To: Design
From: Engineering management
Subject: Kick-off, wind-up walking egg robot

A gift and collectibles brand wants us to develop a wind-up tin robot that it will have made under contract. It is an egg-shaped clockwork figure that is wound with a key and walks upright across a table. The buyers are adults who collect tin toys. They will wind it to show friends and otherwise leave it on a shelf. The brand plans 30,000 a year.

The character has a face with ears, a shock of hair, two arms and a pair of shoes. Only the walk has to move. The body should read as one smooth egg: no seam across it, and no fastener in view when it stands. Colours must meet at clean edges, and the brand wants to change the body colour each season without touching the face or the shoes.

Targets:

- Size without the key: at most 155 mm high, 90 mm wide and 90 mm deep, to fit the brand's display box.
- Mass with the key: at most 180 g.
- Walk: at least 0.3 m and 10 seconds on one full wind, on a smooth, hard table.
- Stability: it must not fall over on a table that is 2 degrees out of level.
- Winding: by hand. Everything the key loads must bear 0.08 N·m.
- Starting: it sets off by itself when it is put down, and again after it has been stopped.

It lives indoors, in dry rooms, and is picked up with bare hands. The owner should never need to open it or oil it. Nothing else attaches to it.

Processes, suppliers and the inner layout are open. Please come back with a layout, the numbers behind it and a frank list of what still has to be tested.

---

## What the table and the hand ask

At the 180 g limit the robot weighs 1.8 N, and in each step one foot carries all of it. The other load case is winding: 80 N·mm at the key while the feet are held. The walk has to come from a spring that fits inside an egg less than 90 mm across.

## Main choices

| Question | Chosen | Alternative | Why it loses |
|---|---|---|---|
| Foot motion | Leg on a crank pin, guided by a slot above | Leg swung from a fixed hip | With the same swing from 74 mm up, the foot rises 74 × (1 − cos 3.8°) = 0.16 mm, so it scrubs |
| Sideways support | Prongs that cross the middle | Soles that end at the middle | No margin; a 2° table shifts the weight 60 × tan 2° = 2.1 mm |
| Spring to crank | 4.8 : 1 | 3 : 1 | About 6 usable turns × 3 × 14 mm = 0.25 m, too short |
| Pace | Star wheel and rocking anchor | Air vane on the same shaft | A 12 mm vane at 360 rpm moves at 0.45 m/s: 0.12 Pa of air pressure |
| Winding | From the side | From the back | The shafts run sideways, so a back key needs a right-angle gear pair |
| Body | One drawn shell | Two half shells | The seam would run over the crown, in view |

## Feet that step over each other

The crank throw is 2 mm, the guide pin sits 30 mm above the crankshaft and the sole 44 mm below the crank pin. Each foot therefore moves 2 × 2 × 74/30 = 9.9 mm fore and aft, and 4 mm up and down. After rocking and slip I count on 7 mm a step.

The soles start 10 mm from the middle. Two prongs on each reach 6.2 mm past the middle, 3.8 mm short of the other sole. Both feet have their prongs at the same stations. When the feet are level they are 9.9 mm apart, which leaves 4.4 mm beside the wider, 5.45 mm prong. When they pass, one is lifted over the other.

With the centre of mass about 60 mm up (estimated), the static tipping angle is atan(6.2/60) = 5.9°.

## Spring, train and pace

The mainspring is a strip 6 × 0.25 mm, about 980 mm long. It gives 200,000 × 0.0078/980 × 2π = 10 N·mm a turn. I count on seven turns.

| Shaft | Needed | Available |
|---|---|---|
| Crankshaft | 1.8 N × 2 mm = 3.6 N·mm | 50/4.8 = 10 N·mm at five turns |
| Main wheel | 3.6 × 4.8 = 17 N·mm | 50 N·mm at five turns |

Before gear friction, the walk stops with 1.7 turns left. The other 5.3 give 25 crank turns, or 50 steps of 7 mm: 0.35 m.

The gears are module 0.5: 48 teeth on 10 to the crankshaft, then 30 on 10 to the star wheel. Its 12 points rock the anchor, whose inertia holds the crank to an estimated mean of 90 to 120 rpm; it starts faster and slows as the spring runs down.

A sprung disc with two tongues clicks over eight slots in the main wheel during winding and drives it afterwards. There is no switch. The owner holds the feet while winding, and putting the robot down starts it.

## Getting the key past the leg

The arbor lies 60 mm above the floor and passes through a window in the right leg. Its 3.5 mm square ends 21 mm from the middle, inside the shell. The key's 7.5 mm stem enters through 10 mm holes in the right arm and the shell.

At 80 N·mm the square sees 80/(0.208 × 3.5³) = 9 MPa. The strip sees 80/0.0625 = 1,280 MPa, so it must be hardened spring steel.

## Pieces and how they are made

At 30,000 a year dies are justified for all the sheet. Each colour is a separate piece, painted before assembly. Folded tabs hold all of them but the eyes, which their bezels trap. The slots have play for the paint.

On the legs' inner faces the covers' tabs would show from a low angle. They go down through the soles instead and fold into seats raised by 0.35 mm, as the shoes' tabs do. That leaves 0.35 − 0.25 = 0.1 mm above the table, so the feet stand flat as long as the 5.2 mm leaves spring back by no more than 1°, which lowers their tips by 5.2 × sin 1° = 0.09 mm. Paint takes part of that. The shell's tabs are drawn with 3° of springback, which here would put the tips 0.17 mm below the soles, so the leaves must be shortened or the bends coined before release. This is to be tested.

Raw edges can cut the hand that lifts or winds the robot. Every edge within reach is therefore deburred ahead of paint or plating, above all on base rim, arms and soles.

| Pieces | Material | Process and what it asks |
|---|---|---|
| Shell, 0.25 mm | steel DC01 | Four draws; narrows towards the crown |
| Base, 0.4 mm | steel DC01 | Drawn rim, pressed seats, pierced |
| Eyes, bezels, ears, nose, mouth, shoes, 0.25 mm | steel DC01 | Drawn or formed, trimmed to leave tabs where needed |
| Leg covers, 0.25 mm | steel DC01 | Progressive die |
| Arms 0.6 mm; legs, motor frame and plate 0.5 mm | steel DC01 | Stamped; bends or ribs stiffen all but the flat motor plate |
| Main wheel 0.8 mm; crank and star wheels 0.6 mm | steel DC01 | Blanked in one stroke; main bore shaved |
| Arbor, crankshaft, spindles, guide pin | cold-heading steel C10C | Headed; hook and flats milled on the arbor, grooves turned on the guide pin |
| Pinions | brass C260 | Turned and hobbed |
| Anchor | sintered steel | Pressed to shape, constant section |
| Cranks, key | zinc | Die cast; bores made by slides |
| Mainspring, ratchet disc, hair | spring steel | Formed from strip or 1 mm wire |

Bought parts are four DIN 6799 E-clips, size 1.9, and one 1.6 mm solid rivet for the spring's outer loop. There are no cables or hoses.

The hair is a coil of 16 turns. Its legs hook into the ears and pull it on to the crown with an estimated 5 N.

## Closing a body without screws

1. Stake the wheels to the pinions, and press these and the anchor on their shafts. Put ratchet disc and main wheel on the arbor, and rivet the spring's loop.
2. Stand the shafts in the frame, held upright by a nest. Add guide pin and spring, lay the plate on and fold the frame's four tangs.
3. Press on the cranks. Opposed flats set them half a turn apart.
4. Tab a cover and a shoe to each leg, and the face, ears and arms to the shell. Hook in the hair.
5. Tab the motor to the base. Pass the legs up through the base, the right one over the arbor, and clip them on.
6. Lower the shell and fold its four tabs under the base.

The train is oiled once, through two windows in each side of the motor. Folded tabs do not survive reopening, so the robot is not repairable.

## Check against the brief

| Target | Verdict |
|---|---|
| 155 × 90 × 90 mm | Met: 140 high (141 at the top of a step), about 81 wide and 82 deep |
| 180 g with key | Met by estimate: 128 g from sheet areas; a piece-by-piece sum comes nearer 157 g. To be weighed |
| 0.3 m and 10 s | To be tested; estimate 0.35 m before gear friction, and 12 s at a mean of 120 rpm |
| 2° table | Met standing on one foot with the key out (5.9°); to be tested while walking. A key left in (about 14 g, 42 mm out) shifts the weight about 4 mm sideways and leaves only about 2°, so it must be taken out before the robot walks |
| 0.08 N·m at the key | To be tested: the arbor's square has ample margin (9 MPa; mild steel yields in shear above 100), but the strip at 1,280 MPa, its notch and loop, and the ratchet's tongues are unproven, as are key, gear teeth and cranks; all must be worked out at 80 N·mm |
| Starts by itself | To be tested with dry pallets |
| No seam or fastener in view | No fastener shows: the egg's tabs fold inside or underneath, those of covers and shoes under the soles. Open: the base's rim stands 0.9 mm proud round the shell's foot; the buyer must say whether that line is a seam. To be tested: the covers' hold at the top, as their tabs are all at the foot and only the leg's flanges and the shoe's edge steady them higher up |
| Body colour changes alone | Met: shell, base and two leg covers |
| Clean colour edges | Met: each colour is a separate piece |
| Bare hands; never opened or oiled | To be tested: the feel of the deburred edges, and the wear of plain holes that are oiled once |
| 30,000 a year | Processes suit it |

Weak spots that stay open:

- There is no winding stop. Past a little over seven turns the key pulls directly on the spring's hook and loop. A stop or slipping clutch must be added, or both shown to bear it.
- The strip is bent tightly at both ends while hard, and the notch for the hook takes 2.1 mm of its 6 mm width, so I expect it to break there first; its strength there must be settled before release.
- The keyhole and leg openings let dust in, and the shafts run in plain holes in sheet; if these wear, they need bushes.
- Only friction keeps the hair centred on the crown; if it slips, the crown needs a dent.

design.py (build123d, millimetres) builds the pieces and their assembly, and ends with product, the parts list, where each made piece names the folder of its shop programs. Its other words: bodies: what moves as one, the first standing still; joins: how the copies of a body hold; joints: a tree, each at 0 in the pose drawn; holds_by: the pair that keeps a setting, or hand, or load; loops: pins that close a linkage; couples: gears, screws, belts and cables; followers: pushed along until they touch; springs: their two ends; order: each copy with the way it comes from, and how far; show: about six seconds of the product at work; along: threaded on before the wire is fixed; beside: lies by the product; pushed: stays until it is moved on; bends: pressed aside as the other moves; in_place: wound, tied or threaded where it sits; yearly: how many are made in a year; spec: the ratings, loads, sizes and flows of such a product; drives: what moves each axis; balances: it walks, flies, swims or balances. Part 1 of 2:

FILE: design.py
"""Wind-up tin egg robot: a key-wound clockwork walker. It faces -y; the keyhole is in its right arm, at -x."""

from functools import cache
from itertools import accumulate
from math import acos, atan2, cos, degrees, pi, radians, sin, sqrt, tan
from typing import NamedTuple

from build123d import *


TIN = 0.25  # gauge of the shell, face, leg covers and shoes
BASE_T = 0.4  # gauge of the base, which carries the body on the motor's two tabs
FOLD_R = 0.2  # inside radius of a folded tin tab


class Tab(NamedTuple):
    """A tab: its stem goes through a slot, and its round-tipped leaf is folded over by the angle."""
    width: float
    stem: float
    leaf: float
    angle: float = 90
    t: float = TIN
    r: float = FOLD_R

    @property
    def length(self):
        return self.stem + radians(self.angle) * (self.r + self.t / 2) + self.leaf

    @property
    def tip_r(self):
        return min(self.width / 2 - 0.1, self.leaf - 0.3)


# Shell and base
SHELL_R = 39
CROWN = [(SHELL_R, 48), (37.6, 64), (33, 85.4), (26.3, 104.2), (16.8, 118.6), (8.8, 124.9), (3, 127.5), (0, 128.1)]  # radius, height
BASE_Z, BASE_R, RIM_H, RIM_BEND = 33.7, 39.9, 3.3, 0.9
SEAT_H, SEAT_W, SEAT_FROM = 0.45, 7.6, 29.5  # four pressed seats take the shell's tabs
SEAT_ANGLES = (45, 135, 225, 315)
SHELL_Z = BASE_Z + SEAT_H + BASE_T
SHELL_TAB = Tab(6, BASE_T - FOLD_R, 7.6, 87)  # its long leaf springs back 3 degrees
OPENING_X, OPENING_Y, NOTCH_X, NOTCH_Y = (9.5, 24.4), 15.3, 27.3, 5.3
DIMPLE_D, DIMPLE_Y, DIMPLE_H = 7, -6, 0.3
KEYHOLE_D, ARBOR_Z = 10, 60
SLOT_PLAY = 0.25  # a side, round a tab

# Face: each piece sits at an angle round from the front and a height
EYE_AT, EYE_SINK, EYE_SEAT_R, EYE_FLARE = (34, 102), 1.4, 10.4, 17
BEZEL_R, BEZEL_BORE_R, BEZEL_H = 10.1, 7.2, 2.3
EYE_R, EYE_DOME_R, EYE_H = 8.8, 6.7, 3
BEZEL_HOLE_R = EYE_DOME_R + 0.1
EAR_AT, EAR_R, EAR_TOP_R, EAR_HOLE_R, EAR_H = (99, 102.9), 6.8, 4, 1.9, 4.7
EAR_DIP, EAR_SINK = 0.45, 0.3  # the crown falls away under the ear's rim
NOSE_Z, NOSE_L, NOSE_TAB_Y = 95.4, 18.4, -2.2
NOSE_ROWS = [(-NOSE_L / 2, 4.8, 8.8), (0, 2.75, 5.2), (NOSE_L / 2, 0.7, 0.8)]  # along it, half width, height
NOSE_UNDERCUT = 6  # degrees by which the open end leans
MOUTH_Z, MOUTH_W, MOUTH_L, MOUTH_H, MOUTH_CURVE, MOUTH_CORNER, MOUTH_EDGE = 74.8, 30.6, 12.5, 2, 44, 1.5, 0.9
BARS, BAR_PITCH, BAR_W, BAR_L, BAR_DEPTH = 6, 4.55, 3, 9, 0.6
BEZEL_TAB, EAR_TAB, NOSE_TAB, MOUTH_TAB = Tab(2, TIN - FOLD_R, 2.2), Tab(3.4, 0.48, 2.2, 100), Tab(4.6, 0.38, 2.2, 82), Tab(4.6, 0.62, 2.2, 65)  # their leaves

WIRE, COIL_R, HAIR_AT, HAIR_LEAN, HAIR_BEND_R = 1, 5.85, (0, 3, 128.1), 4, 1.6
COILS = [(3.4, 10), (3.6, 12), (3.9, 6), (4.2, 7), (4.6, 0), (5.2, -2), (5.3, -5), (5.5, -6)]  # from the crown outward: pitch, and tilt from the turn before
LAST_COIL, KNEE, HAIR_LEG, HOOK = (270, 75), (166, 71), 4, (89, 180)  # the last turn before and after its set; knee and hook: twist, bend
HAIR_SET, HAIR_FREE = 2, 25  # the inward set of each leg, and how much further it stands when free: hooked into the ears, the legs pull the coil on to the crown with 5 N

# Arms: forward and slightly down from the shoulder
ARM_T, ARM_TOE_IN, ARM_TAB_AT, ARM_BEND_R = 0.6, 2.5, 9.8, 0.4
ARM_TAB = Tab(5.6, 0.2, 2.4, 86, ARM_T, ARM_BEND_R)  # its leaf
ARM_OUTLINE = [(-9.8, 9.7, 9.6), (4.6, 9.7, 3), (10, 3.7, 14), (22, 3.7, 12), (29.5, 11.4, 7.5), (39, 8.4, 9), (41.4, 2, 1.7), (38, 1, 1.3),
               (34.5, 4.9, 5), (26.1, 4.2, 5.5), (26.2, -11.2, 6.3), (37.6, -11.8, 5), (37.9, -4.3, 1.7), (41.7, -4.3, 1.8), (41.6, -17.6, 8.8),
               (26.8, -17.6, 9), (19, -7.9, 14), (7.5, -7.9, 9), (3.8, -9.7, 3), (-9.8, -9.7, 9.6)]
RIB_AT, RIB_L, RIB_W, RIB_H, RIB_DROOP = (15.5, -2.3), 14.6, 1.4, 0.8, 3.5

# Legs: x from the robot's middle, z from the underside of the sole
LEG_T, LEG_X, LEG_HALF, LEG_BEND_R, FLANGE_X = 0.5, 10.3, 7.5, 0.3, 13.2
FLANGE_FROM, FLANGE_TO = 1.6, 66  # the flanges stiffen the leg past its crank hole and window
COVER_X, COVER_HALF, COVER_BEND_R, COVER_TOP, COVER_TAB_Y = 22.2, 7.75, 0.6, 36.5, 3.6
COVER_EDGE, COVER_NOTCH = LEG_X + LEG_T + LEG_BEND_R, (21.5, 22.45)  # the cover's tabs go down through the sole between these
SOLE_HALF, SOLE_X, PRONG_X, NOTCH_IN, NOTCH_OUT = 24.5, (10, 34.2), -6.2, 11.4, 32.4
PRONGS = [(-17.6, -12.95), (12.95, 18.4)]
SHOE_X, SHOE_HALF, SHOE_H, SHOE_TOE_R, SHOE_HEEL_R = (10.7, 33.1), 23, 12.2, 6.5, 4.2
SHOE_SIDE, SHOE_HEEL, SHOE_TOE = (5, 3.2), (6, 3.4), (15, 2.1)  # how far each wall rounds in, and how full
PAD_W, PAD_L, PAD_H, PAD_ANGLE, PAD_SLIT = 3.2, 6.6, 0.35, 25, 0.55  # the tabs' seats are slit and joggled, not embossed
SHOE_TAB_Y, SHOE_TAB = 10.8, Tab(2.8, 0.01, 5.2, r=LEG_T - PAD_H)  # the covers have the same tabs

# Clockwork, in the plane of its plates: y and height
MODULE, SHIFT, BACKLASH = 0.5, 0.4, 0.1
MAIN_TEETH, PINION_TEETH, WHEEL_TEETH, STAR_POINTS = 48, 10, 30, 12
THROW, GUIDE_RISE, PIN_D, PIN_END, PLAY = 2, 30, 2.5, 12.3, 0.12
ESCAPE_DIP, ANCHOR_REACH = 15, 9
ARBOR = Vector(0, ARBOR_Z)
CRANK = ARBOR - Vector(0, MODULE * (MAIN_TEETH + PINION_TEETH) / 2)
GUIDE = CRANK + Vector(0, GUIDE_RISE)
ESCAPE = CRANK + Vector(MODULE * (WHEEL_TEETH + PINION_TEETH) / 2, 0).rotate(Axis.Z, -ESCAPE_DIP)
ANCHOR = ESCAPE + Vector(ANCHOR_REACH, 0)
SWING = degrees(atan2(THROW, GUIDE_RISE))
LEG_L = (CRANK.Y - SOLE_HALF * sin(radians(SWING))) / cos(radians(SWING))  # sole to crank pin
HEAD_TOP, WINDOW_W, WINDOW_L, WINDOW_RISE = LEG_L + GUIDE_RISE + 7, 10.4, 13.4, 15.7  # the window is long enough to thread the leg over the arbor

# Motor frame
FRAME_T, FRAME_HALF, FRAME_BEND_R, FRAME_Y, FRAME_TOP = 0.5, 5.5, 0.3, (-15.3, 25), 81
FRAME_Z = BASE_Z + BASE_T
WALL_TOP, TANG_Z, PLATE_LIP = 64, (39, 58), 2.2
TANG, FOOT = Tab(3, FRAME_T - FRAME_BEND_R, 1.4, 90, FRAME_T, FRAME_BEND_R), Tab(5, BASE_T - FOLD_R, 3.6, 90, FRAME_T)
BOSS_D, BOSS_H = 6, 0.4
OIL_WINDOWS = [(-8.2, 41, 8), (14.5, 54.5, 14)]  # y, height, diameter

# Wheels and shafts, with their places along x
MAIN_T, MAIN_X, SLOTS, SLOT_R, SLOT_L, SLOT_W = 0.8, 4.2, 8, 8.3, 3.4, 2.8
DISC_T, DISC_X, DISC_R, TONGUE_W, TONGUE_ARC, TIP_L, TIP_ANGLE, TIP_BEND_R = 0.3, 3.85, 9.3, 2, 90, 2.2, 20, 1.2
PIVOT_D, JOURNAL_D, CORE_D, PIVOT_END = 3, 4.5, 5.5, 8.8  # the pivots stand out so far for the nest that holds the shafts upright in assembly
SEAT_PLAY, SEAT_FLATS = 0.06, 3.6  # the main wheel's journal, and its two flats for the ratchet disc
SQUARE, SQUARE_R, ARBOR_END, KEY_STOP_X, ARBOR_POINT = 3.5, 0.55, -21, -14, 1.5  # the key's square: across flats, corners, from, to, and its point
HOOK_W, HOOK_FACE = 2, 0.5  # the spring's hook on the core; its face lies so far off the axis, which undercuts it by 10 degrees
HOOK_OUTLINE = [(HOOK_FACE, 1.7), (2.15, 1.7), (0.95, 3.25), (HOOK_FACE, 3.35)]
STRIP_T, STRIP_W, SPRING_X = 0.25, 6, -2.1
CATCH_D, CATCH_ENDS = 1.5, (52, 67)  # the notch in the strip's edge for the hook: its round ends, and their angles
SPRING_TURNS, SPRING_LIFT = [(13, 0.6), (6, 0.8), (16, 0.45)], 0.1  # half turns and their pitch from the core outward, and the second turn's lift over the hook; wound tight, no turn is strained more than 0.72%
TAIL_R, LOOP_NECK_R, LAP, LAP_GAP, RIVET_AT = 14, 2.5, 4, 0.02, 1.5
RIVET_D, RIVET_HEAD_D, RIVET_HEAD_H = 1.6, 2.8, 0.96
PINION_W, PINION_D, HUB_D, HUB_HEAD_D, HUB_HEAD_H, WHEEL_T = 2.8, 6.3, 3.8, 4.4, 0.4, 0.6
WHEEL_X, STAR_X = 2.5, 4
STAR_R, STAR_ROOT_R, STAR_TIP, STAR_FLANK, STAR_PHASE = 6, 4.6, 1.5, 9.5, 1.5  # the last three in degrees
ANCHOR_T, ANCHOR_X = 4, STAR_X - PINION_W
ANCHOR_OUTLINE = [(-4.5, 3.35, 0.3), (-2.2, 3.35, 0.8), (-2.2, -3.1, 0.8), (-4.6, -3.1, 0.3), (-3.8, -5.5, 0.8), (0, -5.5, 1.5), (2.8, -1.5, 3), (2.8, 11.5, 2.5), (-4.3, 11.5, 2.5)]
SHAFT_D, SPINDLE_PIVOT_D, SPINDLE_POINT, COLLAR_D, COLLAR_W = 2.5, 1.5, 0.55, 3.6, 0.5
PRESS, FLOAT, LEAD_IN, EDGE = 0.06, 0.15, 0.3, 0.15  # knurls stand PRESS over their bores, and are drawn smooth, over their crests
CRANK_W, CRANK_X, CRANK_BORE_D, CRANK_BORE_L, CRANK_FLAT = 5, (6.3, 10.1), 2.2, 3, 0.7
POST_D, POST_NECK_D, POST_COLLAR_D, POST_COLLAR_X = 4.4, 3.5, 5.6, (1.1, 2.1)
CLIP_D, CLIP_T, CLIP_X, GROOVE_D, GROOVE_W = 4.5, 0.5, 10.95, 1.9, 0.55  # the grooves are for E-clips DIN 6799 1.9

KEY_T, KEY_EDGE, KEY_L, KEY_W, KEY_LOBE_R, KEY_WAIST = 1.8, 0.7, 50, 38, 7.6, (33.6, 45)
KEY_STEM_D, KEY_STEM, KEY_BLEND, KEY_AT, KEY_LEAN = 7.5, 26, 8.5, (30, 88, 6.9), 7
KEY_SOCKET, KEY_SOCKET_L, KEY_FLARE_D, KEY_CORE_D, KEY_CORE_L, KEY_DRAFT = SQUARE + 0.25, 9, 5.4, 3.4, 9, 0.6


def polar(r, angle):
    return Vector(r, 0).rotate(Axis.Z, angle)


def rounded(corners):
    """A flat outline through (x, y, corner radius)."""
    points, rounds = [Vector(c[:2]) for c in corners], []
    for k, corner in enumerate(corners):
        at = points[k]
        a, b = (points[k - 1] - at).normalized(), (points[(k + 1) % len(points)] - at).normalized()
        half = radians(a.get_angle(b)) / 2
        r = corner[2] if len(corner) > 2 else 0
        rounds.append((at + a * (r / tan(half)), at + (a + b).normalized() * (r / sin(half) - r) if r else None, at + b * (r / tan(half))))
    with BuildSketch() as sketch:
        with BuildLine():
            for (_, _, last), (start, middle, end) in zip(rounds[-1:] + rounds, rounds):
                if (start - last).length > 1e-4:
                    Line(last, start)
                if middle is not None:
                    ThreePointArc(start, middle, end)
        make_face()
    return sketch.sketch


def tab_side(size, folded):
    """A tab from the side: it leaves the origin along -y and folds toward +x."""
    t, r = size.t, size.r
    with BuildSketch() as side:
        if folded:
            centre = Vector(r + t / 2, -size.stem)
            inner, outer = ([centre + polar(radius, 180 + size.angle * k / 2) for k in range(3)] for radius in (r, r + t))
            way = polar(size.leaf, size.angle - 90)
            with BuildLine():
                Polyline(inner[0], (t / 2, 0), (-t / 2, 0), outer[0])
                ThreePointArc(*outer)
                Polyline(outer[2], outer[2] + way, inner[2] + way, inner[2])
                ThreePointArc(*inner)
            make_face()
        else:
            Rectangle(t, size.length, align=(Align.CENTER, Align.MAX))
    return side.sketch


def tab_corners(size, folded):
    """What is trimmed off to round that tab's tip."""
    way, middle = polar(1, size.angle - 90 if folded else -90), size.r + size.t / 2
    tip = Vector(middle, -size.stem) + polar(middle, 180 + size.angle) + way * size.leaf if folded else way * size.length
    with BuildPart() as corners:
        with BuildSketch(Plane((tip.X, 0, tip.Y), x_dir=(way.X, 0, way.Y), z_dir=(way.Y, 0, -way.X))):
            with Locations((-size.tip_r, 0)):
                Rectangle(size.tip_r + 1, size.width + 2, align=(Align.MIN, Align.CENTER))
                RectangleRounded(2 * size.tip_r + 0.02, size.width, size.tip_r, mode=Mode.SUBTRACT)
        extrude(amount=size.t / 2 + 0.25, both=True)
    return corners.part


def tab(size, folded):
    """A flat tab that hangs down from the origin."""
    with BuildPart() as flat:
        with BuildSketch(Plane.XZ):
            add(tab_side(size, folded))
        extrude(amount=size.width / 2, both=True)
        add(tab_corners(size, folded), mode=Mode.SUBTRACT)
    return flat.part


def rim_tab(radius, size, folded):
    """A tab that carries on a round wall of that outside radius, at -x, and folds toward its axis."""
    middle = radius - size.t / 2
    with BuildPart() as curved:
        with BuildSketch(Plane.XZ):
            with Locations((-middle, 0)):
                add(tab_side(size, folded))
        revolve(axis=Axis.Z)
        Box(2 * radius, size.width, 40, align=(Align.MAX, Align.CENTER, Align.CENTER), mode=Mode.INTERSECT)
        with Locations((-middle, 0, 0)):
            add(tab_corners(size, folded), mode=Mode.SUBTRACT)
    return curved.part


def pad(length, width, corner, height):
    """An emboss: a flat top of these sizes at that height, with walls of 45 degrees."""
    with BuildPart() as raised:
        with BuildSketch():
            RectangleRounded(length + 2 * height, width + 2 * height, corner + height)
        extrude(amount=height, taper=45)
    return raised.part


# ---------------------------------------------------------------- shell and base

@cache
def crown():
    return Edge.make_spline([Vector(p) for p in CROWN], tangents=[Vector(0, 1), Vector(-1, 0)])


def on_shell(angle, z):
    """The plane that touches the shell at that angle from the front and that height: z out, y up."""
    low, high = 0, 1
    for _ in range(30):
        u = (low + high) / 2
        low, high = (u, high) if (crown() @ u).Y < z else (low, u)
    at, up = crown() @ u, crown() % u
    return Plane(Rot(0, 0, angle) * Plane((0, -at.X, z), x_dir=(1, 0, 0), z_dir=(0, -up.Y, -up.X)).location)


EYES = [on_shell(side * EYE_AT[0], EYE_AT[1]).offset(-EYE_SINK) for side in (-1, 1)]
EARS = [on_shell(side * EAR_AT[0], EAR_AT[1]).offset(-EAR_SINK) for side in (-1, 1)]
NOSE, MOUTH = on_shell(0, NOSE_Z), on_shell(0, MOUTH_Z)
ARMS = [Plane(p.location * Pos(side * (CROWN[1][0] + 0.7) * tan(radians(ARM_TOE_IN)), 0, 0)) for side in (-1, 1) for p in [on_shell(side * (90 - ARM_TOE_IN), ARBOR_Z)]]

# Where each tab leaves its piece; it folds toward its own +x
NOSE_TAPER = degrees(atan2(NOSE_ROWS[0][1] - NOSE_ROWS[2][1], NOSE_L))
NOSE_TAB_X = NOSE_ROWS[1][1] - NOSE_TAB_Y * tan(radians(NOSE_TAPER)) - TIN / 2
SHELL_TABS = [Rot(0, 0, angle) * Pos(TIN / 2 - SHELL_R, 0, SHELL_Z) for angle in SEAT_ANGLES]
BEZEL_TABS = [Rot(0, 0, angle) * Pos(TIN / 2 - BEZEL_R, 0) for angle in (90, 270)]
EAR_TABS = [Rot(0, 0, angle) * Pos(TIN / 2 - EAR_R, 0) for angle in (0, 180)]
NOSE_TABS = [Pos(side * NOSE_TAB_X, NOSE_TAB_Y) * Rot(0, 0, 90 - side * (90 - NOSE_TAPER)) for side in (-1, 1)]
MOUTH_TABS = [Rot(0, 0, angle) * Pos((MOUTH_W - TIN) / 2, 0, -3) for angle in (0, 180)]
ARM_TABS = [Rot(0, 0, angle) * Pos(ARM_TAB_AT + ARM_BEND_R + ARM_T / 2, 0, -ARM_BEND_R) for angle in (90, 270)]
EYE_SLOT_W = 0.9
EYE_SLOTS = [eye.location * at for eye in EYES for at in BEZEL_TABS]


def side_slots():
    """The other slots, as they are pierced along x or y: the axis, and the corners in the skin."""
    slots = []
    for planes, tabs, size, across, axis in ((EARS, EAR_TABS, EAR_TAB, (-0.5, 0.5), 0), ([NOSE], NOSE_TABS, NOSE_TAB, (-0.4, 1), 1),
                                             ([MOUTH], MOUTH_TABS, MOUTH_TAB, (-0.4, 0.8), 1), (ARMS, ARM_TABS, ARM_TAB, (-0.55, 0.55), 0)):
        for at in (plane.location * place for plane in planes for place in tabs):
            ray = Axis((at * Pos(0, 0, 5)).position, -at.z_axis.direction)
            depth = min((hit - ray.position).length for hit, _ in egg(TIN / 2, SHELL_Z).find_intersection_points(ray))
            corners = [(at * Pos(across[i], j * (size.width / 2 + SLOT_PLAY), 5 - depth)).position for i, j in ((0, -1), (1, -1), (1, 1), (0, 1))]
            slots.append((axis, corners))
    return slots


@cache
def egg(inset, bottom):
    """The shell's solid form, so far inside its skin."""
    points = [crown() @ u + (crown() % u).rotate(Axis.Z, 90) * inset for u in (sin(pi * k / 48) for k in range(25))]
    with BuildPart() as form:
        with BuildSketch(Plane.XZ.rotated((0, 0, 90))):
            with BuildLine():
                Spline(*points[:-1], (0, points[-1].Y), tangents=[(0, 1), (-1, 0)])
                Polyline((0, points[-1].Y), (0, bottom), (points[0].X, bottom), points[0])
            make_face()
        revolve(axis=Axis.Z)
    return form.part


def shell_form(inset, bottom):
    """The egg with a flat seat pressed in for each eye."""
    with BuildPart() as form:
        add(egg(inset, bottom))
        for eye in EYES:
            seat_r = EYE_SEAT_R + inset * tan(radians(EYE_FLARE / 2))
            with Locations(eye.offset(-inset)):
                Cone(seat_r, seat_r + 3 / tan(radians(EYE_FLARE)), 3, align=(Align.CENTER, Align.CENTER, Align.MIN), mode=Mode.SUBTRACT)
    return form.part


def make_shell(folded=True):
    with BuildPart() as shell:
        add(shell_form(0, SHELL_Z))
        add(shell_form(TIN, SHELL_Z - 1), mode=Mode.SUBTRACT)
        with BuildSketch(*EYE_SLOTS):
            SlotOverall(BEZEL_TAB.width + EYE_SLOT_W, EYE_SLOT_W, rotation=90)
        extrude(amount=1.5, both=True, mode=Mode.SUBTRACT)
        for axis, corners in side_slots():
            plane = Plane(corners[0], z_dir=(1 - axis, axis, 0))
            with BuildSketch(plane):
                add(rounded([(p.X, p.Y, 0.15) for p in map(plane.to_local_coords, corners)]))
            extrude(amount=3, both=True, mode=Mode.SUBTRACT)
        with BuildSketch(ARMS[0]):
            Circle(KEYHOLE_D / 2)
        extrude(amount=2, both=True, mode=Mode.SUBTRACT)
        with Locations([Pos(0, 0, SHELL_Z) * Rot(0, 0, angle) for angle in SEAT_ANGLES]):
            add(rim_tab(SHELL_R, SHELL_TAB, folded))
    return shell.part


def base_form(inset, top):
    """The base's solid form, with the seats and the dimple pressed up into it."""
    with BuildPart() as form:
        with Locations((0, 0, inset)):
            Cylinder(BASE_R - inset, top - inset, align=(Align.CENTER, Align.CENTER, Align.MIN))
        fillet(form.edges().sort_by(Axis.Z)[0], RIM_BEND - inset)
        with Locations([Rot(0, 0, angle) * Pos(BASE_R, 0, inset) for angle in SEAT_ANGLES]):
            add(pad(2 * (BASE_R - SEAT_FROM) + inset, SEAT_W + inset, SEAT_W / 2 - 0.1, SEAT_H), mode=Mode.SUBTRACT)
        with Locations((0, DIMPLE_Y, inset)):
            Cone(DIMPLE_D / 2 + 2 * DIMPLE_H, DIMPLE_D / 2, DIMPLE_H, align=(Align.CENTER, Align.CENTER, Align.MIN), mode=Mode.SUBTRACT)
    return form.part


def base_holes():
    """Outlines of the two leg openings, the slots for the shell's tabs and those for the motor's."""
    half = [(OPENING_X[0], OPENING_Y, 0.6), (OPENING_X[1], OPENING_Y, 0.6), (OPENING_X[1], NOTCH_Y, 0.3), (NOTCH_X, NOTCH_Y, 0.4)]
    opening = half + [(x, -y, r) for x, y, r in reversed(half)]
    holes = [opening, [(-x, y, r) for x, y, r in opening]]
    across, along = (SHELL_R - 0.7, SHELL_R + 0.15), SHELL_TAB.width / 2 + SLOT_PLAY
    slot = [Vector(across[0], -along), Vector(across[1], -along), Vector(across[1], along), Vector(across[0], along)]
    holes += [[(p.X, p.Y, 0.2) for p in (q.rotate(Axis.Z, angle) for q in slot)] for angle in SEAT_ANGLES]
    wide, thick = FOOT.width / 2 + 0.1, FRAME_T / 2 + 0.1
    return holes + [[(i * wide, y + j * thick, 0.15) for i, j in ((-1, -1), (1, -1), (1, 1), (-1, 1))] for y in FRAME_Y]


def make_base():
    with BuildPart() as base:
        add(base_form(0, RIM_H))
        add(base_form(BASE_T, RIM_H + 1), mode=Mode.SUBTRACT)
        with BuildSketch():
            for hole in base_holes():
                add(rounded(hole))
        extrude(amount=RIM_H, mode=Mode.SUBTRACT)
    return base.part


# ---------------------------------------------------------------- face

def turned(corners):
    """A solid of revolution about z from an outline of (radius, height, corner radius)."""
    with BuildPart() as form:
        with BuildSketch(Plane.XZ):
            add(rounded(corners))
        revolve(axis=Axis.Z)
    return form.part


def bezel_form(inset, bottom):
    """A ring of half-round section; its inner lip comes down on the eye's brim."""
    r, lip = (BEZEL_R - BEZEL_BORE_R) / 2 - 0.1 - inset, 2 * TIN - inset
    return turned([(0, bottom), (BEZEL_R - inset, bottom), (BEZEL_R - inset, BEZEL_H - inset, r), (BEZEL_BORE_R + inset, BEZEL_H - inset, r),
                   (BEZEL_BORE_R + inset, lip, 0.25 + inset), (0, lip)])


def make_bezel(folded=True):
    with BuildPart() as bezel:
        add(bezel_form(0, 0))
        add(bezel_form(TIN, -1), mode=Mode.SUBTRACT)
        Cylinder(BEZEL_HOLE_R, 2 * BEZEL_H, mode=Mode.SUBTRACT)
        with Locations([Rot(0, 0, angle) for angle in (90, 270)]):
            add(rim_tab(BEZEL_R, BEZEL_TAB, folded))
    return bezel.part


def eye_form(inset, brim, bottom):
    with BuildPart() as form:
        with BuildSketch(Plane.XZ):
            with BuildLine():
                ball = (EYE_DOME_R ** 2 + (EYE_H - TIN) ** 2) / (2 * (EYE_H - TIN))
                foot = (sqrt((ball - inset) ** 2 - (ball - EYE_H + TIN - inset) ** 2), TIN - inset)
                RadiusArc((0, EYE_H - inset), foot, ball - inset)
                Polyline(foot, (brim, TIN - inset), (brim, bottom), (0, bottom), (0, EYE_H - inset))
            make_face()
        revolve(axis=Axis.Z)
    return form.part


def make_eye():
    with BuildPart() as eye:
        add(eye_form(0, EYE_R, -0.5))
        add(eye_form(TIN, EYE_R + 1, -1), mode=Mode.SUBTRACT)
    return eye.part


def ear_form(inset, bottom):
    """A cone with a rounded top that dips to the hole for the hair."""
    return turned([(0, bottom), (EAR_R - inset, bottom), (EAR_R - inset, 0.9 - 0.3 * inset, 2 - inset), (EAR_TOP_R - 0.55 * inset, EAR_H - inset, 1.5 - inset),
                   (2.8 + 0.3 * inset, EAR_H - inset, 1 - inset), (2.1 + 0.3 * inset, EAR_H - EAR_DIP - inset, 0.3 + inset), (0, EAR_H - EAR_DIP - inset)])


def make_ear(folded=True):
    with BuildPart() as ear:
        add(ear_form(0, 0))
        add(ear_form(TIN, -1), mode=Mode.SUBTRACT)
        Cylinder(EAR_HOLE_R, 3 * EAR_H, mode=Mode.SUBTRACT)
        with Locations([Rot(0, 0, angle) for angle in (0, 180)]):
            add(rim_tab(EAR_R, EAR_TAB, folded))
    return ear.part


NOSE_END = Plane((0, NOSE_ROWS[0][0] + 0.02, NOSE_ROWS[0][2]), z_dir=(0, 1, tan(radians(NOSE_UNDERCUT))))


def nose_form(inset, past=0.0, bottom=-6):
    """Half a cone of arched section on upright flanks, drawn on past its ends by so much."""
    with BuildPart() as form:
        for k, (y, half, high) in enumerate(NOSE_ROWS):
            way = k - 1
            y, half, high = y + way * past, half - way * past * tan(radians(NOSE_TAPER)) - inset, high - way * past * 0.44 - 1.1 * inset
            with BuildSketch(Plane.XZ.offset(-y)):
                with BuildLine():
                    Bezier((-half, 0), (-half, 0.5 * high), (-0.62 * half, high), (0, high))
                    Bezier((0, high), (0.62 * half, high), (half, 0.5 * high), (half, 0))
                    Polyline((half, 0), (half, bottom), (-half, bottom), (-half, 0))
                make_face()
        loft()
    return form.part


def make_nose(folded=True):
    with BuildPart() as nose:
        add(nose_form(0, 0, -2))
        add(nose_form(TIN, 0.3), mode=Mode.SUBTRACT)
        add(NOSE.location.inverse() * egg(0, SHELL_Z), mode=Mode.SUBTRACT)
        split(bisect_by=NOSE_END)
        with Locations(NOSE_TABS):
            add(tab(NOSE_TAB, folded))
    return nose.part


def mouth_form(inset, bottom=-9):
    """A tray curved to the belly, with six bars sunk into it."""
    with BuildPart() as form:
        with BuildSketch(Plane.XY.offset(bottom)):
            RectangleRounded(MOUTH_W - 2 * inset, MOUTH_L - 2 * inset, MOUTH_CORNER - inset)
        extrude(amount=MOUTH_H + 1 - bottom)
        with Locations((0, 0, MOUTH_H - MOUTH_CURVE)):
            Cylinder(MOUTH_CURVE - inset, 2 * MOUTH_L, rotation=(90, 0, 0), mode=Mode.INTERSECT)
        fillet(form.faces().sort_by(Axis.Z)[-1].edges(), MOUTH_EDGE - inset)
        round_r = BAR_DEPTH / 2 + BAR_W ** 2 / (8 * BAR_DEPTH)
        straight = (BAR_L - BAR_W) / 2
        bar = turned([(0, -straight - round_r - inset), (round_r + inset, -straight - round_r - inset, round_r + inset),
                      (round_r + inset, straight + round_r + inset, round_r + inset), (0, straight + round_r + inset)])
        for k in range(BARS):
            lean = degrees((k - (BARS - 1) / 2) * BAR_PITCH / MOUTH_CURVE)
            with Locations(Pos(0, 0, MOUTH_H - MOUTH_CURVE) * Rot(0, lean, 0) * Pos(0, 0, MOUTH_CURVE - BAR_DEPTH + round_r) * Rot(90, 0, 0)):
                add(bar, mode=Mode.SUBTRACT)
    return form.part


def make_mouth(folded=True):
    with BuildPart() as mouth:
        add(mouth_form(0, -8))
        add(mouth_form(TIN), mode=Mode.SUBTRACT)
        add(MOUTH.location.inverse() * egg(0, SHELL_Z), mode=Mode.SUBTRACT)
        with Locations(MOUTH_TABS):
            add(tab(MOUTH_TAB, folded))
    return mouth.part


def hair_moves():
    """Half of the wire, from the crown to its hook: (twist, bend, radius, pitch), or a straight length."""
    *full, (pitch, tilt) = COILS
    last = [(tilt, LAST_COIL[0], COIL_R, pitch), (-90, HAIR_SET, COIL_R, 0), (90, LAST_COIL[1], COIL_R, pitch)]
    return [*((tilt, 360, COIL_R, pitch) for pitch, tilt in full), *last, (*KNEE, HAIR_BEND_R, 0), HAIR_LEG, (*HOOK, HAIR_BEND_R, 0)]


def two_arcs(start, way, end, way_on):
    """Two tangent arcs from one point and direction to the next."""
    gap, turn = end - start, 2 - 2 * way.dot(way_on)
    along = gap.dot(way + way_on)
    middle = (start + end + (way - way_on) * ((sqrt(along ** 2 + turn * gap.dot(gap)) - along) / turn)) / 2
    return [Edge.make_tangent_arc(start, way, middle), Edge.make_tangent_arc(end, -way_on, middle)]


def hair_half():
    """That half's line, and the frame in which it ends: x along the wire, y toward the last bend."""
    frame, at, way, edges = Plane((0, 0, 0), x_dir=(0, 1, 0), z_dir=(1, 0, 0)).location, Vector(), Vector(COILS[0][0], 2 * pi * COIL_R).normalized(), []
    for move in hair_moves():
        if isinstance(move, tuple):
            twist, bend, r, pitch = move
            root, count = frame * Rot(twist, 0, 0), max(1, round(bend / 60))
            for angle in (bend * (k + 1) / count for k in range(count)):
                frame = root * Pos(0, r, pitch * angle / 360) * Rot(0, 0, angle) * Pos(0, -r)
                if bend != HAIR_SET:  # the set blends into the arc after it
                    way_on = (frame.x_axis.direction + frame.z_axis.direction * (0 if angle == LAST_COIL[1] else pitch / (2 * pi * r))).normalized()
                    edges += two_arcs(at, way, frame.position, way_on)
                    at, way = frame.position, way_on
        else:
            edges.append(Edge.make_line(at, at + way * move))
            frame, at = frame * Pos(move, 0), at + way * move
    return edges, frame


def make_hair():
    """A right-hand coil of sixteen turns, arched over the crown, with a leg and a hook for each ear."""
    half = hair_half()[0]
    path = Wire(half + [edge.rotate(Axis.Z, 180) for edge in half])
    with BuildPart() as hair:
        with BuildSketch(Plane(path @ 0, z_dir=path % 0)):
            Circle(WIRE / 2)
        sweep(path=path)
    return hair.part


# ---------------------------------------------------------------- arms

def arm(side, folded):
    """The right arm (side -1) has its claw toward +x, and the keyhole."""
    with BuildPart() as plate:
        with BuildSketch():
            add(rounded(ARM_OUTLINE))
            if side < 0:
                Circle(KEYHOLE_D / 2, mode=Mode.SUBTRACT)
        extrude(amount=ARM_T, dir=(0, 0, 1))
        for height, mode in ((ARM_T, Mode.ADD), (0, Mode.SUBTRACT)):
            with Locations(Pos(*RIB_AT, height) * Rot(0, 0, -RIB_DROOP)):
                add(pad(RIB_L, RIB_W, RIB_W / 2 - 0.05, RIB_H), mode=mode)
        for way in (1, -1):
            with BuildSketch():
                with Locations((0, way * ARM_TAB_AT)):
                    Rectangle(ARM_TAB.width, ARM_T, align=(Align.CENTER, Align.MAX if way > 0 else Align.MIN))
            extrude(amount=ARM_T)
            with BuildSketch(Plane.XZ.offset(-way * ARM_TAB_AT)):
                Rectangle(ARM_TAB.width, ARM_T, align=(Align.CENTER, Align.MIN))
            revolve(axis=Axis((0, way * ARM_TAB_AT, -ARM_BEND_R), (-way, 0, 0)), revolution_arc=90)
        with Locations(ARM_TABS):
            add(tab(ARM_TAB, folded))
        if side > 0:
            mirror(about=Plane.YZ, mode=Mode.REPLACE)
    return plate.part


def make_right_arm(folded=True):
    return arm(-1, folded)


def make_left_arm(folded=True):
    return arm(1, folded)


# ---------------------------------------------------------------- legs and feet

def joggle_sizes(t, r, angle, rise):
    """The straight of its ramp, and its whole run."""
    ramp = (rise - (2 * r + t) * (1 - cos(radians(angle)))) / sin(radians(angle))
    return ramp, (2 * r + t) * sin(radians(angle)) + ramp * cos(radians(angle))


def joggle(t, r, angle, rise, length):
    """From the side: a sheet that leaves the origin along +x, steps up, and ends so far on."""
    run = joggle_sizes(t, r, angle, rise)[1]
    short, long = (radius * tan(radians(angle / 2)) for radius in (r, r + t))
    return rounded([(0, 0), (long, 0, r + t), (run - short, rise, r), (length, rise), (length, rise + t), (run - long, rise + t, r + t), (short, t, r), (0, t)])


PAD = (LEG_T, LEG_BEND_R, PAD_ANGLE, PAD_H)
PADS = [(x - way * PAD_L, y, way, past) for x, way, past, out in (
    (NOTCH_IN, -1, 0, SHOE_TAB_Y), (NOTCH_OUT, 1, 2, SHOE_TAB_Y), (COVER_NOTCH[0], 1, COVER_NOTCH[1] - COVER_NOTCH[0], COVER_TAB_Y))
    for y in (-out, out)]  # root, its way along x, and how far the cut goes past its end


def sole():
    """The left sole from above, with its two prongs, and without the seats for the tabs of shoe and cover."""
    (a, b), (c, d) = PRONGS
    inner, outer, root, heel = *SOLE_X, LEG_X + LEG_T + LEG_BEND_R, SOLE_HALF
    with BuildSketch() as outline:
        add(rounded([(root, -LEG_HALF), (NOTCH_IN, -LEG_HALF), (NOTCH_IN, b), (PRONG_X, b, 2.2), (PRONG_X, a, 2.2), (inner, a, 1), (inner + 0.8, -heel, 6), (outer, -heel, 7.5),
                     (outer, heel, 2.6), (inner, heel, 2.6), (inner, d, 1), (PRONG_X, d, 2.4), (PRONG_X, c, 2.4), (NOTCH_IN, c), (NOTCH_IN, LEG_HALF), (root, LEG_HALF)]))
        for x, y, way, past in PADS:
            reach = PAD_L + past
            with Locations((x + way * reach / 2, y)):
                Rectangle(reach, PAD_W + 2 * PAD_SLIT, mode=Mode.SUBTRACT)
            with Locations([(x, y + side * (PAD_W + PAD_SLIT) / 2) for side in (-1, 1)]):
                SlotOverall(3 * PAD_SLIT, PAD_SLIT, mode=Mode.SUBTRACT)
    return outline.sketch


def leg_web():
    """The upright plate, across and up: crank hole, window for the arbor and guide slot."""
    foot = LEG_T + LEG_BEND_R
    with BuildSketch() as web:
        add(rounded([(-LEG_HALF, foot), (LEG_HALF, foot), (LEG_HALF, HEAD_TOP - 13, 5), (4, HEAD_TOP, 3), (-4, HEAD_TOP, 3), (-LEG_HALF, HEAD_TOP - 13, 5)]))
        with Locations((0, LEG_L)):
            Circle((PIN_D + PLAY) / 2, mode=Mode.SUBTRACT)
        with Locations((0, LEG_L + WINDOW_RISE)):
            RectangleRounded(WINDOW_W, WINDOW_L, 3.5, mode=Mode.SUBTRACT)
        with Locations((0, LEG_L + GUIDE_RISE)):
            SlotCenterToCenter(2 * THROW + 1, PIN_D + PLAY, rotation=90, mode=Mode.SUBTRACT)
    return web.sketch


def leg(side):
    """Sole, upright and two flanges are one stamping."""
    with BuildPart() as plate:
        extrude(sole(), amount=LEG_T, dir=(0, 0, 1))
        with BuildSketch(*(Plane((x, y, 0), x_dir=(way, 0, 0), z_dir=(0, -way, 0)) for x, y, way, _ in PADS)):
            add(joggle(*PAD, PAD_L))
        extrude(amount=PAD_W / 2, both=True)
        foot = LEG_T + LEG_BEND_R
        with BuildSketch(Plane.YZ.offset(LEG_X + foot)):
            Rectangle(2 * LEG_HALF, LEG_T, align=(Align.CENTER, Align.MIN))
        revolve(axis=Axis((LEG_X + foot, 0, foot), (0, 1, 0)), revolution_arc=90)
        with BuildSketch(Plane.YZ.offset(LEG_X)):
            add(leg_web())
        extrude(amount=LEG_T, dir=(1, 0, 0))
        with BuildSketch(Plane.XY.offset(FLANGE_FROM)):
            add(rounded([(LEG_X, LEG_HALF), (LEG_X, LEG_HALF + foot, foot), (FLANGE_X, LEG_HALF + foot), (FLANGE_X, LEG_HALF + LEG_BEND_R),
                         (LEG_X + LEG_T, LEG_HALF + LEG_BEND_R, LEG_BEND_R), (LEG_X + LEG_T, LEG_HALF)]))
            mirror(about=Plane.XZ)
        extrude(amount=FLANGE_TO - FLANGE_FROM, dir=(0, 0, 1))
        if side < 0:
            mirror(about=Plane.YZ, mode=Mode.REPLACE)
    return plate.part


def make_right_leg():
    return leg(-1)


def make_left_leg():
    return leg(1)


def make_leg_cover(folded=True):
    with BuildPart() as cover:
        with BuildSketch(Plane.XY.offset(LEG_T)):
            for inset, mode in ((0, Mode.ADD), (TIN, Mode.SUBTRACT)):
                half, r = COVER_HALF - inset, COVER_BEND_R + TIN - inset
                add(rounded([(COVER_EDGE, -half), (COVER_X - inset, -half, r), (COVER_X - inset, half, r), (COVER_EDGE, half)]), mode=mode)
        extrude(amount=COVER_TOP - LEG_T, dir=(0, 0, 1))
        with Locations([Pos(COVER_X - TIN / 2, way * COVER_TAB_Y, LEG_T) * Rot(0, 0, 180) for way in (1, -1)]):
            add(tab(SHOE_TAB, folded))
    return cover.part


def shoe_form(inset, bottom):
    """The left shoe's solid form: an upright skirt, then walls that round in to a flat top, most of all at the toe."""
    skirt = 0.8

    def plan(rise):
        side, heel, toe = ((reach - inset) * (1 - (1 - rise ** full) ** (1 / full)) + inset + 0.9 * rise for reach, full in (SHOE_SIDE, SHOE_HEEL, SHOE_TOE))
        x0, x1, y0, y1 = SHOE_X[0] + inset + 0.75 * (side - inset), SHOE_X[1] - side, toe - SHOE_HALF, SHOE_HALF - heel
        toe_r, heel_r = SHOE_TOE_R - 0.55 * side, SHOE_HEEL_R - 0.45 * side
        return rounded([(x0, y0, toe_r), (x1, y0, toe_r), (x1, y1, heel_r), (x0, y1, heel_r)])

    with BuildPart() as form:
        for rise in (0, 0.2, 0.4, 0.58, 0.73, 0.85, 0.93, 0.975, 0.995, 1):
            with BuildSketch(Plane.XY.offset(skirt + rise * (SHOE_H - skirt - inset))):
                add(plan(rise))
        loft()
        with BuildSketch(Plane.XY.offset(bottom)):
            add(plan(0))
        extrude(amount=skirt - bottom, dir=(0, 0, 1))
    return form.part


def shoe_notch():
    """The cut for the leg, wider where the flanges pass."""
    wide, narrow = LEG_HALF + LEG_T + LEG_BEND_R + 0.2, COVER_HALF + 0.2
    half = [(LEG_X - 1, wide, 0), (FLANGE_X + 0.3, wide, 0.2), (FLANGE_X + 0.3, narrow, 0.2), (COVER_X + 0.15, narrow, 0.4)]
    return half + [(x, -y, r) for x, y, r in reversed(half)]


SHOE_TABS = [Pos(x, y) * Rot(0, 0, angle) for x, angle in ((SHOE_X[0] + TIN / 2, 0), (SHOE_X[1] - TIN / 2, 180)) for y in (-SHOE_TAB_Y, SHOE_TAB_Y)]


def shoe(side, folded):
    with BuildPart() as cup:
        add(shoe_form(0, 0))
        add(shoe_form(TIN, -1), mode=Mode.SUBTRACT)
        with BuildSketch():
            add(rounded(shoe_notch()))
        extrude(amount=SHOE_H + 1, both=True, mode=Mode.SUBTRACT)
        with Locations(SHOE_TABS):
            add(tab(SHOE_TAB, folded))
        if side < 0:
            mirror(about=Plane.YZ, mode=Mode.REPLACE)
    return cup.part


def make_right_shoe(folded=True):
    return shoe(-1, folded)


def make_left_shoe(folded=True):
    return shoe(1, folded)


# ---------------------------------------------------------------- clockwork

FRAME_BEND = FRAME_T / 2 + FRAME_BEND_R  # from a wall's middle to the start of its bend


def frame_side(lip, corner):
    """Outline of a side of the motor, which reaches so far past the middles of the walls."""
    front, back = FRAME_Y[0] - lip, FRAME_Y[1] + lip
    return [(front, FRAME_Z, corner), (back, FRAME_Z, corner), (back, WALL_TOP, corner), (5, FRAME_TOP, 5), (-7, FRAME_TOP, 5), (front, WALL_TOP, corner)]


def bores(arbor_d):
    """The bearings in a side of the motor, and two windows to oil the train through."""
    with BuildSketch() as holes:
        for at, d in ((ARBOR, arbor_d), (CRANK, SHAFT_D), (ESCAPE, SPINDLE_PIVOT_D), (ANCHOR, SPINDLE_PIVOT_D), (GUIDE, POST_NECK_D - PLAY / 2)):
            with Locations(at):
                Circle((d + PLAY) / 2)
        for y, z, d in OIL_WINDOWS:
            with Locations((y, z)):
                Circle(d / 2)
    return holes.sketch


def make_motor_frame(folded=True):
    """The left side with both end walls; tangs hold the plate, and two feet go through the base."""
    with BuildPart() as frame:
        with BuildSketch(Plane.YZ.offset(FRAME_HALF)):
            add(rounded(frame_side(-FRAME_BEND, 0)))
        extrude(amount=FRAME_T, dir=(1, 0, 0))
        for x, mode in ((FRAME_HALF, Mode.ADD), (FRAME_HALF + FRAME_T, Mode.SUBTRACT)):
            with Locations(Plane((x, ARBOR.X, ARBOR.Y), z_dir=(-1, 0, 0))):
                Cone(BOSS_D / 2 + BOSS_H, BOSS_D / 2, BOSS_H, align=(Align.CENTER, Align.CENTER, Align.MIN), mode=mode)
        with BuildSketch(Plane.YZ):
            add(bores(PIVOT_D))
        extrude(amount=2 * FRAME_HALF, mode=Mode.SUBTRACT)
        for y, out in zip(FRAME_Y, (-1, 1)):
            start, outer, inner = y - out * FRAME_BEND, y + out * FRAME_T / 2, y - out * FRAME_T / 2
            with BuildSketch(Plane.XY.offset(FRAME_Z)):
                add(rounded([(FRAME_HALF + FRAME_T, start), (FRAME_HALF + FRAME_T, outer, FRAME_BEND_R + FRAME_T), (-FRAME_HALF, outer),
                             (-FRAME_HALF, inner), (FRAME_HALF, inner, FRAME_BEND_R), (FRAME_HALF, start)]))
            extrude(amount=WALL_TOP - FRAME_Z, dir=(0, 0, 1))
            with Locations([Plane((-FRAME_HALF, y, z), x_dir=(0, -out, 0), z_dir=(1, 0, 0)) for z in TANG_Z]):
                add(tab(TANG, folded))
            with Locations(Plane((0, y, FRAME_Z), x_dir=(0, out, 0), z_dir=(0, 0, 1))):
                add(tab(FOOT, folded))
    return frame.part


def make_motor_plate():
    with BuildPart() as plate:
        with BuildSketch():
            add(rounded(frame_side(PLATE_LIP, 1.5)))
            add(bores(JOURNAL_D), mode=Mode.SUBTRACT)
            with Locations([(y, z) for y in FRAME_Y for z in TANG_Z]):
                Rectangle(FRAME_T + PLAY, TANG.width + PLAY, mode=Mode.SUBTRACT)
        extrude(amount=FRAME_T, dir=(0, 0, 1))
    return plate.part

def gear(teeth, shift, tip_d=None, backlash=0.0):
    """Involute teeth of 20 degrees, one of them on +x."""
    pitch_r, press = MODULE * teeth / 2, radians(20)
    base_r, root_r = pitch_r * cos(press), pitch_r + MODULE * (shift - 1.25)
    tip_r, start_r = tip_d / 2 if tip_d else pitch_r + MODULE * (shift + 1), max(base_r, root_r)

    def half(r):
        lean = acos(base_r / r)
        return degrees((MODULE * (pi / 2 + 2 * shift * tan(press)) - backlash) / (2 * pitch_r) + tan(press) - press - tan(lean) + lean)

    flank, step = [(r, half(r)) for r in (start_r, (start_r + tip_r) / 2, tip_r)], 360 / teeth
    with BuildSketch() as wheel:
        with BuildLine():
            for middle in (k * step for k in range(teeth)):
                for way in (-1, 1):
                    ThreePointArc(*(polar(r, middle + way * angle) for r, angle in flank))
                    if start_r > root_r:
                        Line(polar(root_r, middle + way * flank[0][1]), polar(start_r, middle + way * flank[0][1]))
                Line(polar(tip_r, middle - flank[2][1]), polar(tip_r, middle + flank[2][1]))
                Line(polar(root_r, middle + flank[0][1]), polar(root_r, middle + step - flank[0][1]))
        make_face()
    return wheel.sketch


TIP_REACH = (TIP_BEND_R + DISC_T) * sin(radians(TIP_ANGLE)) + TIP_L * cos(radians(TIP_ANGLE))


def make_main_wheel():
    """Its shaved bore turns on the arbor's journal in winding; the ratchet's tongues drop into its slots."""
    with BuildPart() as wheel:
        with BuildSketch():
            add(gear(MAIN_TEETH, -SHIFT, backlash=BACKLASH))
            Circle(JOURNAL_D / 2, mode=Mode.SUBTRACT)
            with PolarLocations(0, SLOTS):
                with Locations((SLOT_R, SLOT_L / 2 - TIP_REACH - 0.01)):
                    RectangleRounded(SLOT_W, SLOT_L, 0.4, mode=Mode.SUBTRACT)
        extrude(amount=MAIN_T, dir=(0, 0, 1))
    return wheel.part


def flatted(d, across):
    """A circle with two flats."""
    with BuildSketch() as section:
        Circle(d / 2)
        Rectangle(2 * d, across, mode=Mode.INTERSECT)
    return section.sketch


def disc_flat():
    """The ratchet disc without the tips of its two tongues."""
    slit_r, slit_w = DISC_R - TONGUE_W - 0.4, 0.8
    with BuildSketch() as disc:
        Circle(DISC_R)
        add(flatted(JOURNAL_D + SEAT_PLAY, SEAT_FLATS + SEAT_PLAY), mode=Mode.SUBTRACT)
        for angle in (0, 180):
            SlotArc(Edge.make_circle(slit_r, start_angle=angle, end_angle=angle + TONGUE_ARC), slit_w, mode=Mode.SUBTRACT)
            with Locations(Rot(0, 0, angle) * Pos(slit_r - slit_w / 2, 0)):
                Rectangle(4, TIP_REACH + slit_w, align=(Align.MIN, Align.MAX), mode=Mode.SUBTRACT)
    return disc.sketch


def make_ratchet_disc():
    with BuildPart() as disc:
        extrude(disc_flat(), amount=DISC_T, dir=(0, 0, 1))
        for angle in (0, 180):
            with BuildSketch(Rot(0, 0, angle) * Plane((DISC_R - TONGUE_W / 2, 0.01, DISC_T / 2), x_dir=(0, 0, 1), z_dir=(-1, 0, 0)).location):
                add(tab_side(Tab(TONGUE_W, 0.01, TIP_L, TIP_ANGLE, DISC_T, TIP_BEND_R), True))
            extrude(amount=TONGUE_W / 2, both=True)
    return disc.part


class Step(NamedTuple):
    """A length of a shaft, with the chamfers at its start and its end."""
    d: float
    start: float
    end: float
    leads: tuple = (0, 0)


def shaft_profile(steps):
    """Radius and place of each corner, from one end of the axis round to the other."""
    corners = []
    for d, start, end, (first, last) in steps:
        corners += [(d / 2 - first, start)] * bool(first) + [(d / 2, start + first), (d / 2, end - last)] + [(d / 2 - last, end)] * bool(last)
    return [(0, steps[0].start), *corners, (0, steps[-1].end)]


def shaft(steps):
    return turned(shaft_profile(steps))


OUTSIDE = FRAME_HALF + FRAME_T
SHOULDER = FRAME_HALF - FLOAT
HOOK_X, SEAT_X = (SPRING_X + STRIP_W / 2 - HOOK_W, SPRING_X + STRIP_W / 2), (DISC_X, MAIN_X + MAIN_T)
HOOK_D = 2 * max(Vector(corner).length for corner in HOOK_OUTLINE) + 0.1
HUB_X, CRANKSHAFT_END, CRANKSHAFT_NECK = WHEEL_X - WHEEL_T - HUB_HEAD_H, CRANK_X[0] + CRANK_BORE_L, CRANK_X[0] - 0.1
ARBOR_STEPS = [Step(JOURNAL_D, ARBOR_END, -SHOULDER, (ARBOR_POINT, 0)), Step(CORE_D, -SHOULDER, HOOK_X[0]), Step(HOOK_D, *HOOK_X), Step(CORE_D, HOOK_X[1], DISC_X),
               Step(JOURNAL_D - SEAT_PLAY, *SEAT_X, (0, EDGE)), Step(PIVOT_D, SEAT_X[1], PIVOT_END, (0, 2 * LEAD_IN))]
CRANKSHAFT_STEPS = [Step(CRANK_BORE_D + PRESS, -CRANKSHAFT_END, -CRANKSHAFT_NECK, (LEAD_IN, 0)), Step(SHAFT_D, -CRANKSHAFT_NECK, HUB_X - COLLAR_W, (0.1, 0)),
                    Step(COLLAR_D, HUB_X - COLLAR_W, HUB_X), Step(SHAFT_D + PRESS, HUB_X, SEAT_X[1]), Step(SHAFT_D, SEAT_X[1], CRANKSHAFT_NECK, (0, 0.1)),
                    Step(CRANK_BORE_D + PRESS, CRANKSHAFT_NECK, CRANKSHAFT_END, (0, LEAD_IN))]
SPINDLE_STEPS = [Step(SPINDLE_PIVOT_D, -PIVOT_END, -SHOULDER, (SPINDLE_POINT, 0)), Step(SHAFT_D, -SHOULDER, ANCHOR_X - COLLAR_W), Step(COLLAR_D, ANCHOR_X - COLLAR_W, ANCHOR_X),
                 Step(SHAFT_D + PRESS, ANCHOR_X, SHOULDER, (0, EDGE)), Step(SPINDLE_PIVOT_D, SHOULDER, PIVOT_END, (0, SPINDLE_POINT))]
POST_STEPS = [Step(PIN_D, -PIN_END, -CRANK_X[1], (LEAD_IN, 0)), Step(POST_NECK_D, -CRANK_X[1], -FRAME_HALF, (EDGE, 0)), Step(POST_D, -FRAME_HALF, POST_COLLAR_X[0], (EDGE, 0)),
              Step(POST_COLLAR_D, *POST_COLLAR_X), Step(POST_D, POST_COLLAR_X[1], FRAME_HALF), Step(POST_NECK_D, FRAME_HALF, CRANK_X[1], (0, EDGE)), Step(PIN_D, CRANK_X[1], PIN_END, (0, LEAD_IN))]


def hook_section():
    """The arbor's core with the spring's hook on it."""
    with BuildSketch() as section:
        Circle(CORE_D / 2)
        Polygon(*HOOK_OUTLINE, align=None)
    return section.sketch


def make_arbor():
    """A pointed square takes the key, a hook the spring, and a flatted journal the ratchet disc and the main wheel. Its shoulders leave 0.25 of end float; the pawls reach 0.8."""
    with BuildPart() as arbor:
        add(shaft(ARBOR_STEPS))
        with BuildSketch(Plane.XY.offset(ARBOR_END)):
            Circle(HOOK_D)
            RectangleRounded(SQUARE, SQUARE, SQUARE_R, mode=Mode.SUBTRACT)
        extrude(amount=KEY_STOP_X - ARBOR_END, mode=Mode.SUBTRACT)
        for (start, end), section in ((HOOK_X, hook_section()), (SEAT_X, flatted(CORE_D, SEAT_FLATS))):
            with BuildSketch(Plane.XY.offset(start)):
                Circle(HOOK_D)
                add(section, mode=Mode.SUBTRACT)
            extrude(amount=end - start, mode=Mode.SUBTRACT)
    return arbor.part


def make_crankshaft():
    """The pinion is pressed over a knurl up to the collar. Each knurled end has one flat, on opposite sides, so the cranks only go on half a turn apart."""
    with BuildPart() as crankshaft:
        add(shaft(CRANKSHAFT_STEPS))
        with Locations([(side * (CRANK_FLAT + SHAFT_D / 2), 0, side * (CRANKSHAFT_NECK + CRANK_BORE_L)) for side in (-1, 1)]):
            Box(SHAFT_D, 2 * SHAFT_D, 2 * CRANK_BORE_L, mode=Mode.SUBTRACT)
    return crankshaft.part


def make_spindle():
    """Pinion or anchor is pressed over the knurl up to the collar; the pointed pivots find the plate's holes."""
    return shaft(SPINDLE_STEPS)


def groove():
    """What the groove for an E-clip takes from a pin, from its inner flank outward."""
    return turned([(GROOVE_D / 2, 0), (PIN_D, 0), (PIN_D, GROOVE_W), (GROOVE_D / 2, GROOVE_W)])


def make_guide_pin():
    """It is a pillar of the motor too; its collar keeps the spring's loop away from the wheels. Each leg has 0.35 of end play between a shoulder and a clip."""
    with BuildPart() as pin:
        add(shaft(POST_STEPS))
        with Locations((0, 0, CLIP_X), (0, 0, -CLIP_X - GROOVE_W)):
            add(groove(), mode=Mode.SUBTRACT)
    return pin.part


SPRING_CORE_R, LOOP_R, RIVET_GRIP = (CORE_D + STRIP_T) / 2 + 0.01, (POST_D + STRIP_T) / 2 + 0.03, 2 * STRIP_T + LAP_GAP
SPRING_START, CATCH_Z = Vector(-SPRING_CORE_R, 0), STRIP_W / 2 - HOOK_W - 0.1


def spring_moves():
    """The strip's middle line, clockwise from its inner end: a straight length, or (angle, radius). The first half turn lies on the core; the tail goes round the guide pin and comes back to lie on itself."""
    steps = [pitch / 2 for halves, pitch in SPRING_TURNS for _ in range(halves)]
    *radii, last = [SPRING_CORE_R] + [SPRING_CORE_R + SPRING_LIFT + grown for grown in accumulate(steps)]
    reach = GUIDE - ARBOR - Vector(SPRING_START.X + 2 * (sum(radii[::2]) - sum(radii[1::2])) - last, TAIL_R - last)  # from the centre of the tail's arc
    slope = degrees(acos((TAIL_R - LOOP_R) / reach.length) - atan2(reach.X, reach.Y))
    neck = degrees(acos(1 - (2 * LOOP_R - STRIP_T - LAP_GAP) / (LOOP_R + LOOP_NECK_R)))
    return [*((180, r) for r in radii), (90, last), (180 - slope, TAIL_R), sqrt(reach.length ** 2 - (TAIL_R - LOOP_R) ** 2), (180, LOOP_R), (neck, LOOP_R), (-neck, LOOP_NECK_R), LAP]


@cache
def spring_path():
    with BuildLine() as path:
        at, way = SPRING_START, Vector(0, 1)
        for move in spring_moves():
            line = JernArc(at, way, move[1], -move[0]) if isinstance(move, tuple) else Line(at, at + way * move)
            at, way = line @ 1, line % 1
    return path.wire(), Plane(at - way * (LAP - RIVET_AT) - way.rotate(Axis.Z, 90) * (RIVET_GRIP - STRIP_T / 2), x_dir=way, z_dir=way.rotate(Axis.Z, -90))


def make_mainspring():
    """Run down. A notch in its first turn slides over the arbor's hook, and the motor plate keeps it there; its outer end is a riveted loop. Five turns give 50 N mm and seven, at which it is nearly tight, 75."""
    path, rivet = spring_path()
    with BuildPart() as spring:
        with BuildSketch(Plane(SPRING_START, x_dir=(1, 0, 0), z_dir=(0, 1, 0))):
            Rectangle(STRIP_T, STRIP_W)
        sweep(path=path)
        with BuildSketch(Plane.XY.offset(CATCH_Z)):
            SlotArc(Edge.make_circle(CORE_D / 2, start_angle=CATCH_ENDS[0], end_angle=CATCH_ENDS[1]), CATCH_D)
        extrude(amount=STRIP_W, dir=(0, 0, 1), mode=Mode.SUBTRACT)
        with Locations(rivet.offset(-RIVET_GRIP / 2)):
            Cylinder(RIVET_D / 2 + 0.05, 2 * RIVET_GRIP, mode=Mode.SUBTRACT)
    return spring.part


def make_rivet():
    """Solid rivet 1.6, as set."""
    ball = RIVET_HEAD_H / 2 + RIVET_HEAD_D ** 2 / (8 * RIVET_HEAD_H)
    with BuildPart() as rivet:
        with BuildSketch(Plane.XZ):
            with BuildLine():
                RadiusArc((0, RIVET_HEAD_H), (RIVET_HEAD_D / 2, 0), ball)
                Polyline((RIVET_HEAD_D / 2, 0), (RIVET_D / 2, 0), (RIVET_D / 2, -RIVET_GRIP), (RIVET_HEAD_D / 2, -RIVET_GRIP))
                RadiusArc((RIVET_HEAD_D / 2, -RIVET_GRIP), (0, -RIVET_GRIP - RIVET_HEAD_H), ball)
                Line((0, -RIVET_GRIP - RIVET_HEAD_H), (0, RIVET_HEAD_H))
            make_face()
        revolve(axis=Axis.Z)
    return rivet.part


HUB_TAIL = HUB_HEAD_H * (HUB_HEAD_D ** 2 - SHAFT_D ** 2) / (HUB_D ** 2 - SHAFT_D ** 2)


def make_pinion(riveted=True):
    """Its knurled hub is riveted over the wheel."""
    with BuildPart() as pinion:
        extrude(gear(PINION_TEETH, SHIFT, PINION_D), amount=PINION_W, dir=(0, 0, 1))
        Cylinder(HUB_D / 2, WHEEL_T + (0 if riveted else HUB_TAIL), align=(Align.CENTER, Align.CENTER, Align.MAX))
        if riveted:
            with Locations((0, 0, -WHEEL_T)):
                Cylinder(HUB_HEAD_D / 2, HUB_HEAD_H, align=(Align.CENTER, Align.CENTER, Align.MAX))
        Hole(SHAFT_D / 2)
        chamfer(pinion.edges().filter_by(GeomType.CIRCLE).group_by(SortBy.RADIUS)[0], LEAD_IN)
    return pinion.part


def make_crank_wheel():
    with BuildPart() as wheel:
        with BuildSketch():
            add(gear(WHEEL_TEETH, -SHIFT, backlash=BACKLASH))
            Circle(HUB_D / 2, mode=Mode.SUBTRACT)
        extrude(amount=WHEEL_T, dir=(0, 0, 1))
    return wheel.part


def make_star_wheel():
    point = ((STAR_R, -STAR_TIP), (STAR_R, STAR_TIP), (STAR_ROOT_R, STAR_FLANK), (STAR_ROOT_R, 360 / STAR_POINTS - STAR_FLANK))
    with BuildPart() as wheel:
        with BuildSketch():
            Polygon(*(polar(r, k * 360 / STAR_POINTS + angle) for k in range(STAR_POINTS) for r, angle in point), align=None)
            Circle(HUB_D / 2, mode=Mode.SUBTRACT)
        extrude(amount=WHEEL_T, dir=(0, 0, 1))
    return wheel.part


def make_anchor():
    """Two pallets span two and a half points of the star; the bob above them sets the pace. A point always pushes 37 degrees or more off the pivot, so it starts dry too."""
    with BuildPart() as anchor:
        with BuildSketch():
            add(rounded(ANCHOR_OUTLINE))
            Circle(SHAFT_D / 2, mode=Mode.SUBTRACT)
        extrude(amount=ANCHOR_T, dir=(0, 0, 1))
        chamfer(anchor.faces().sort_by(Axis.Z)[0].inner_wires()[0].edges(), LEAD_IN)
    return anchor.part
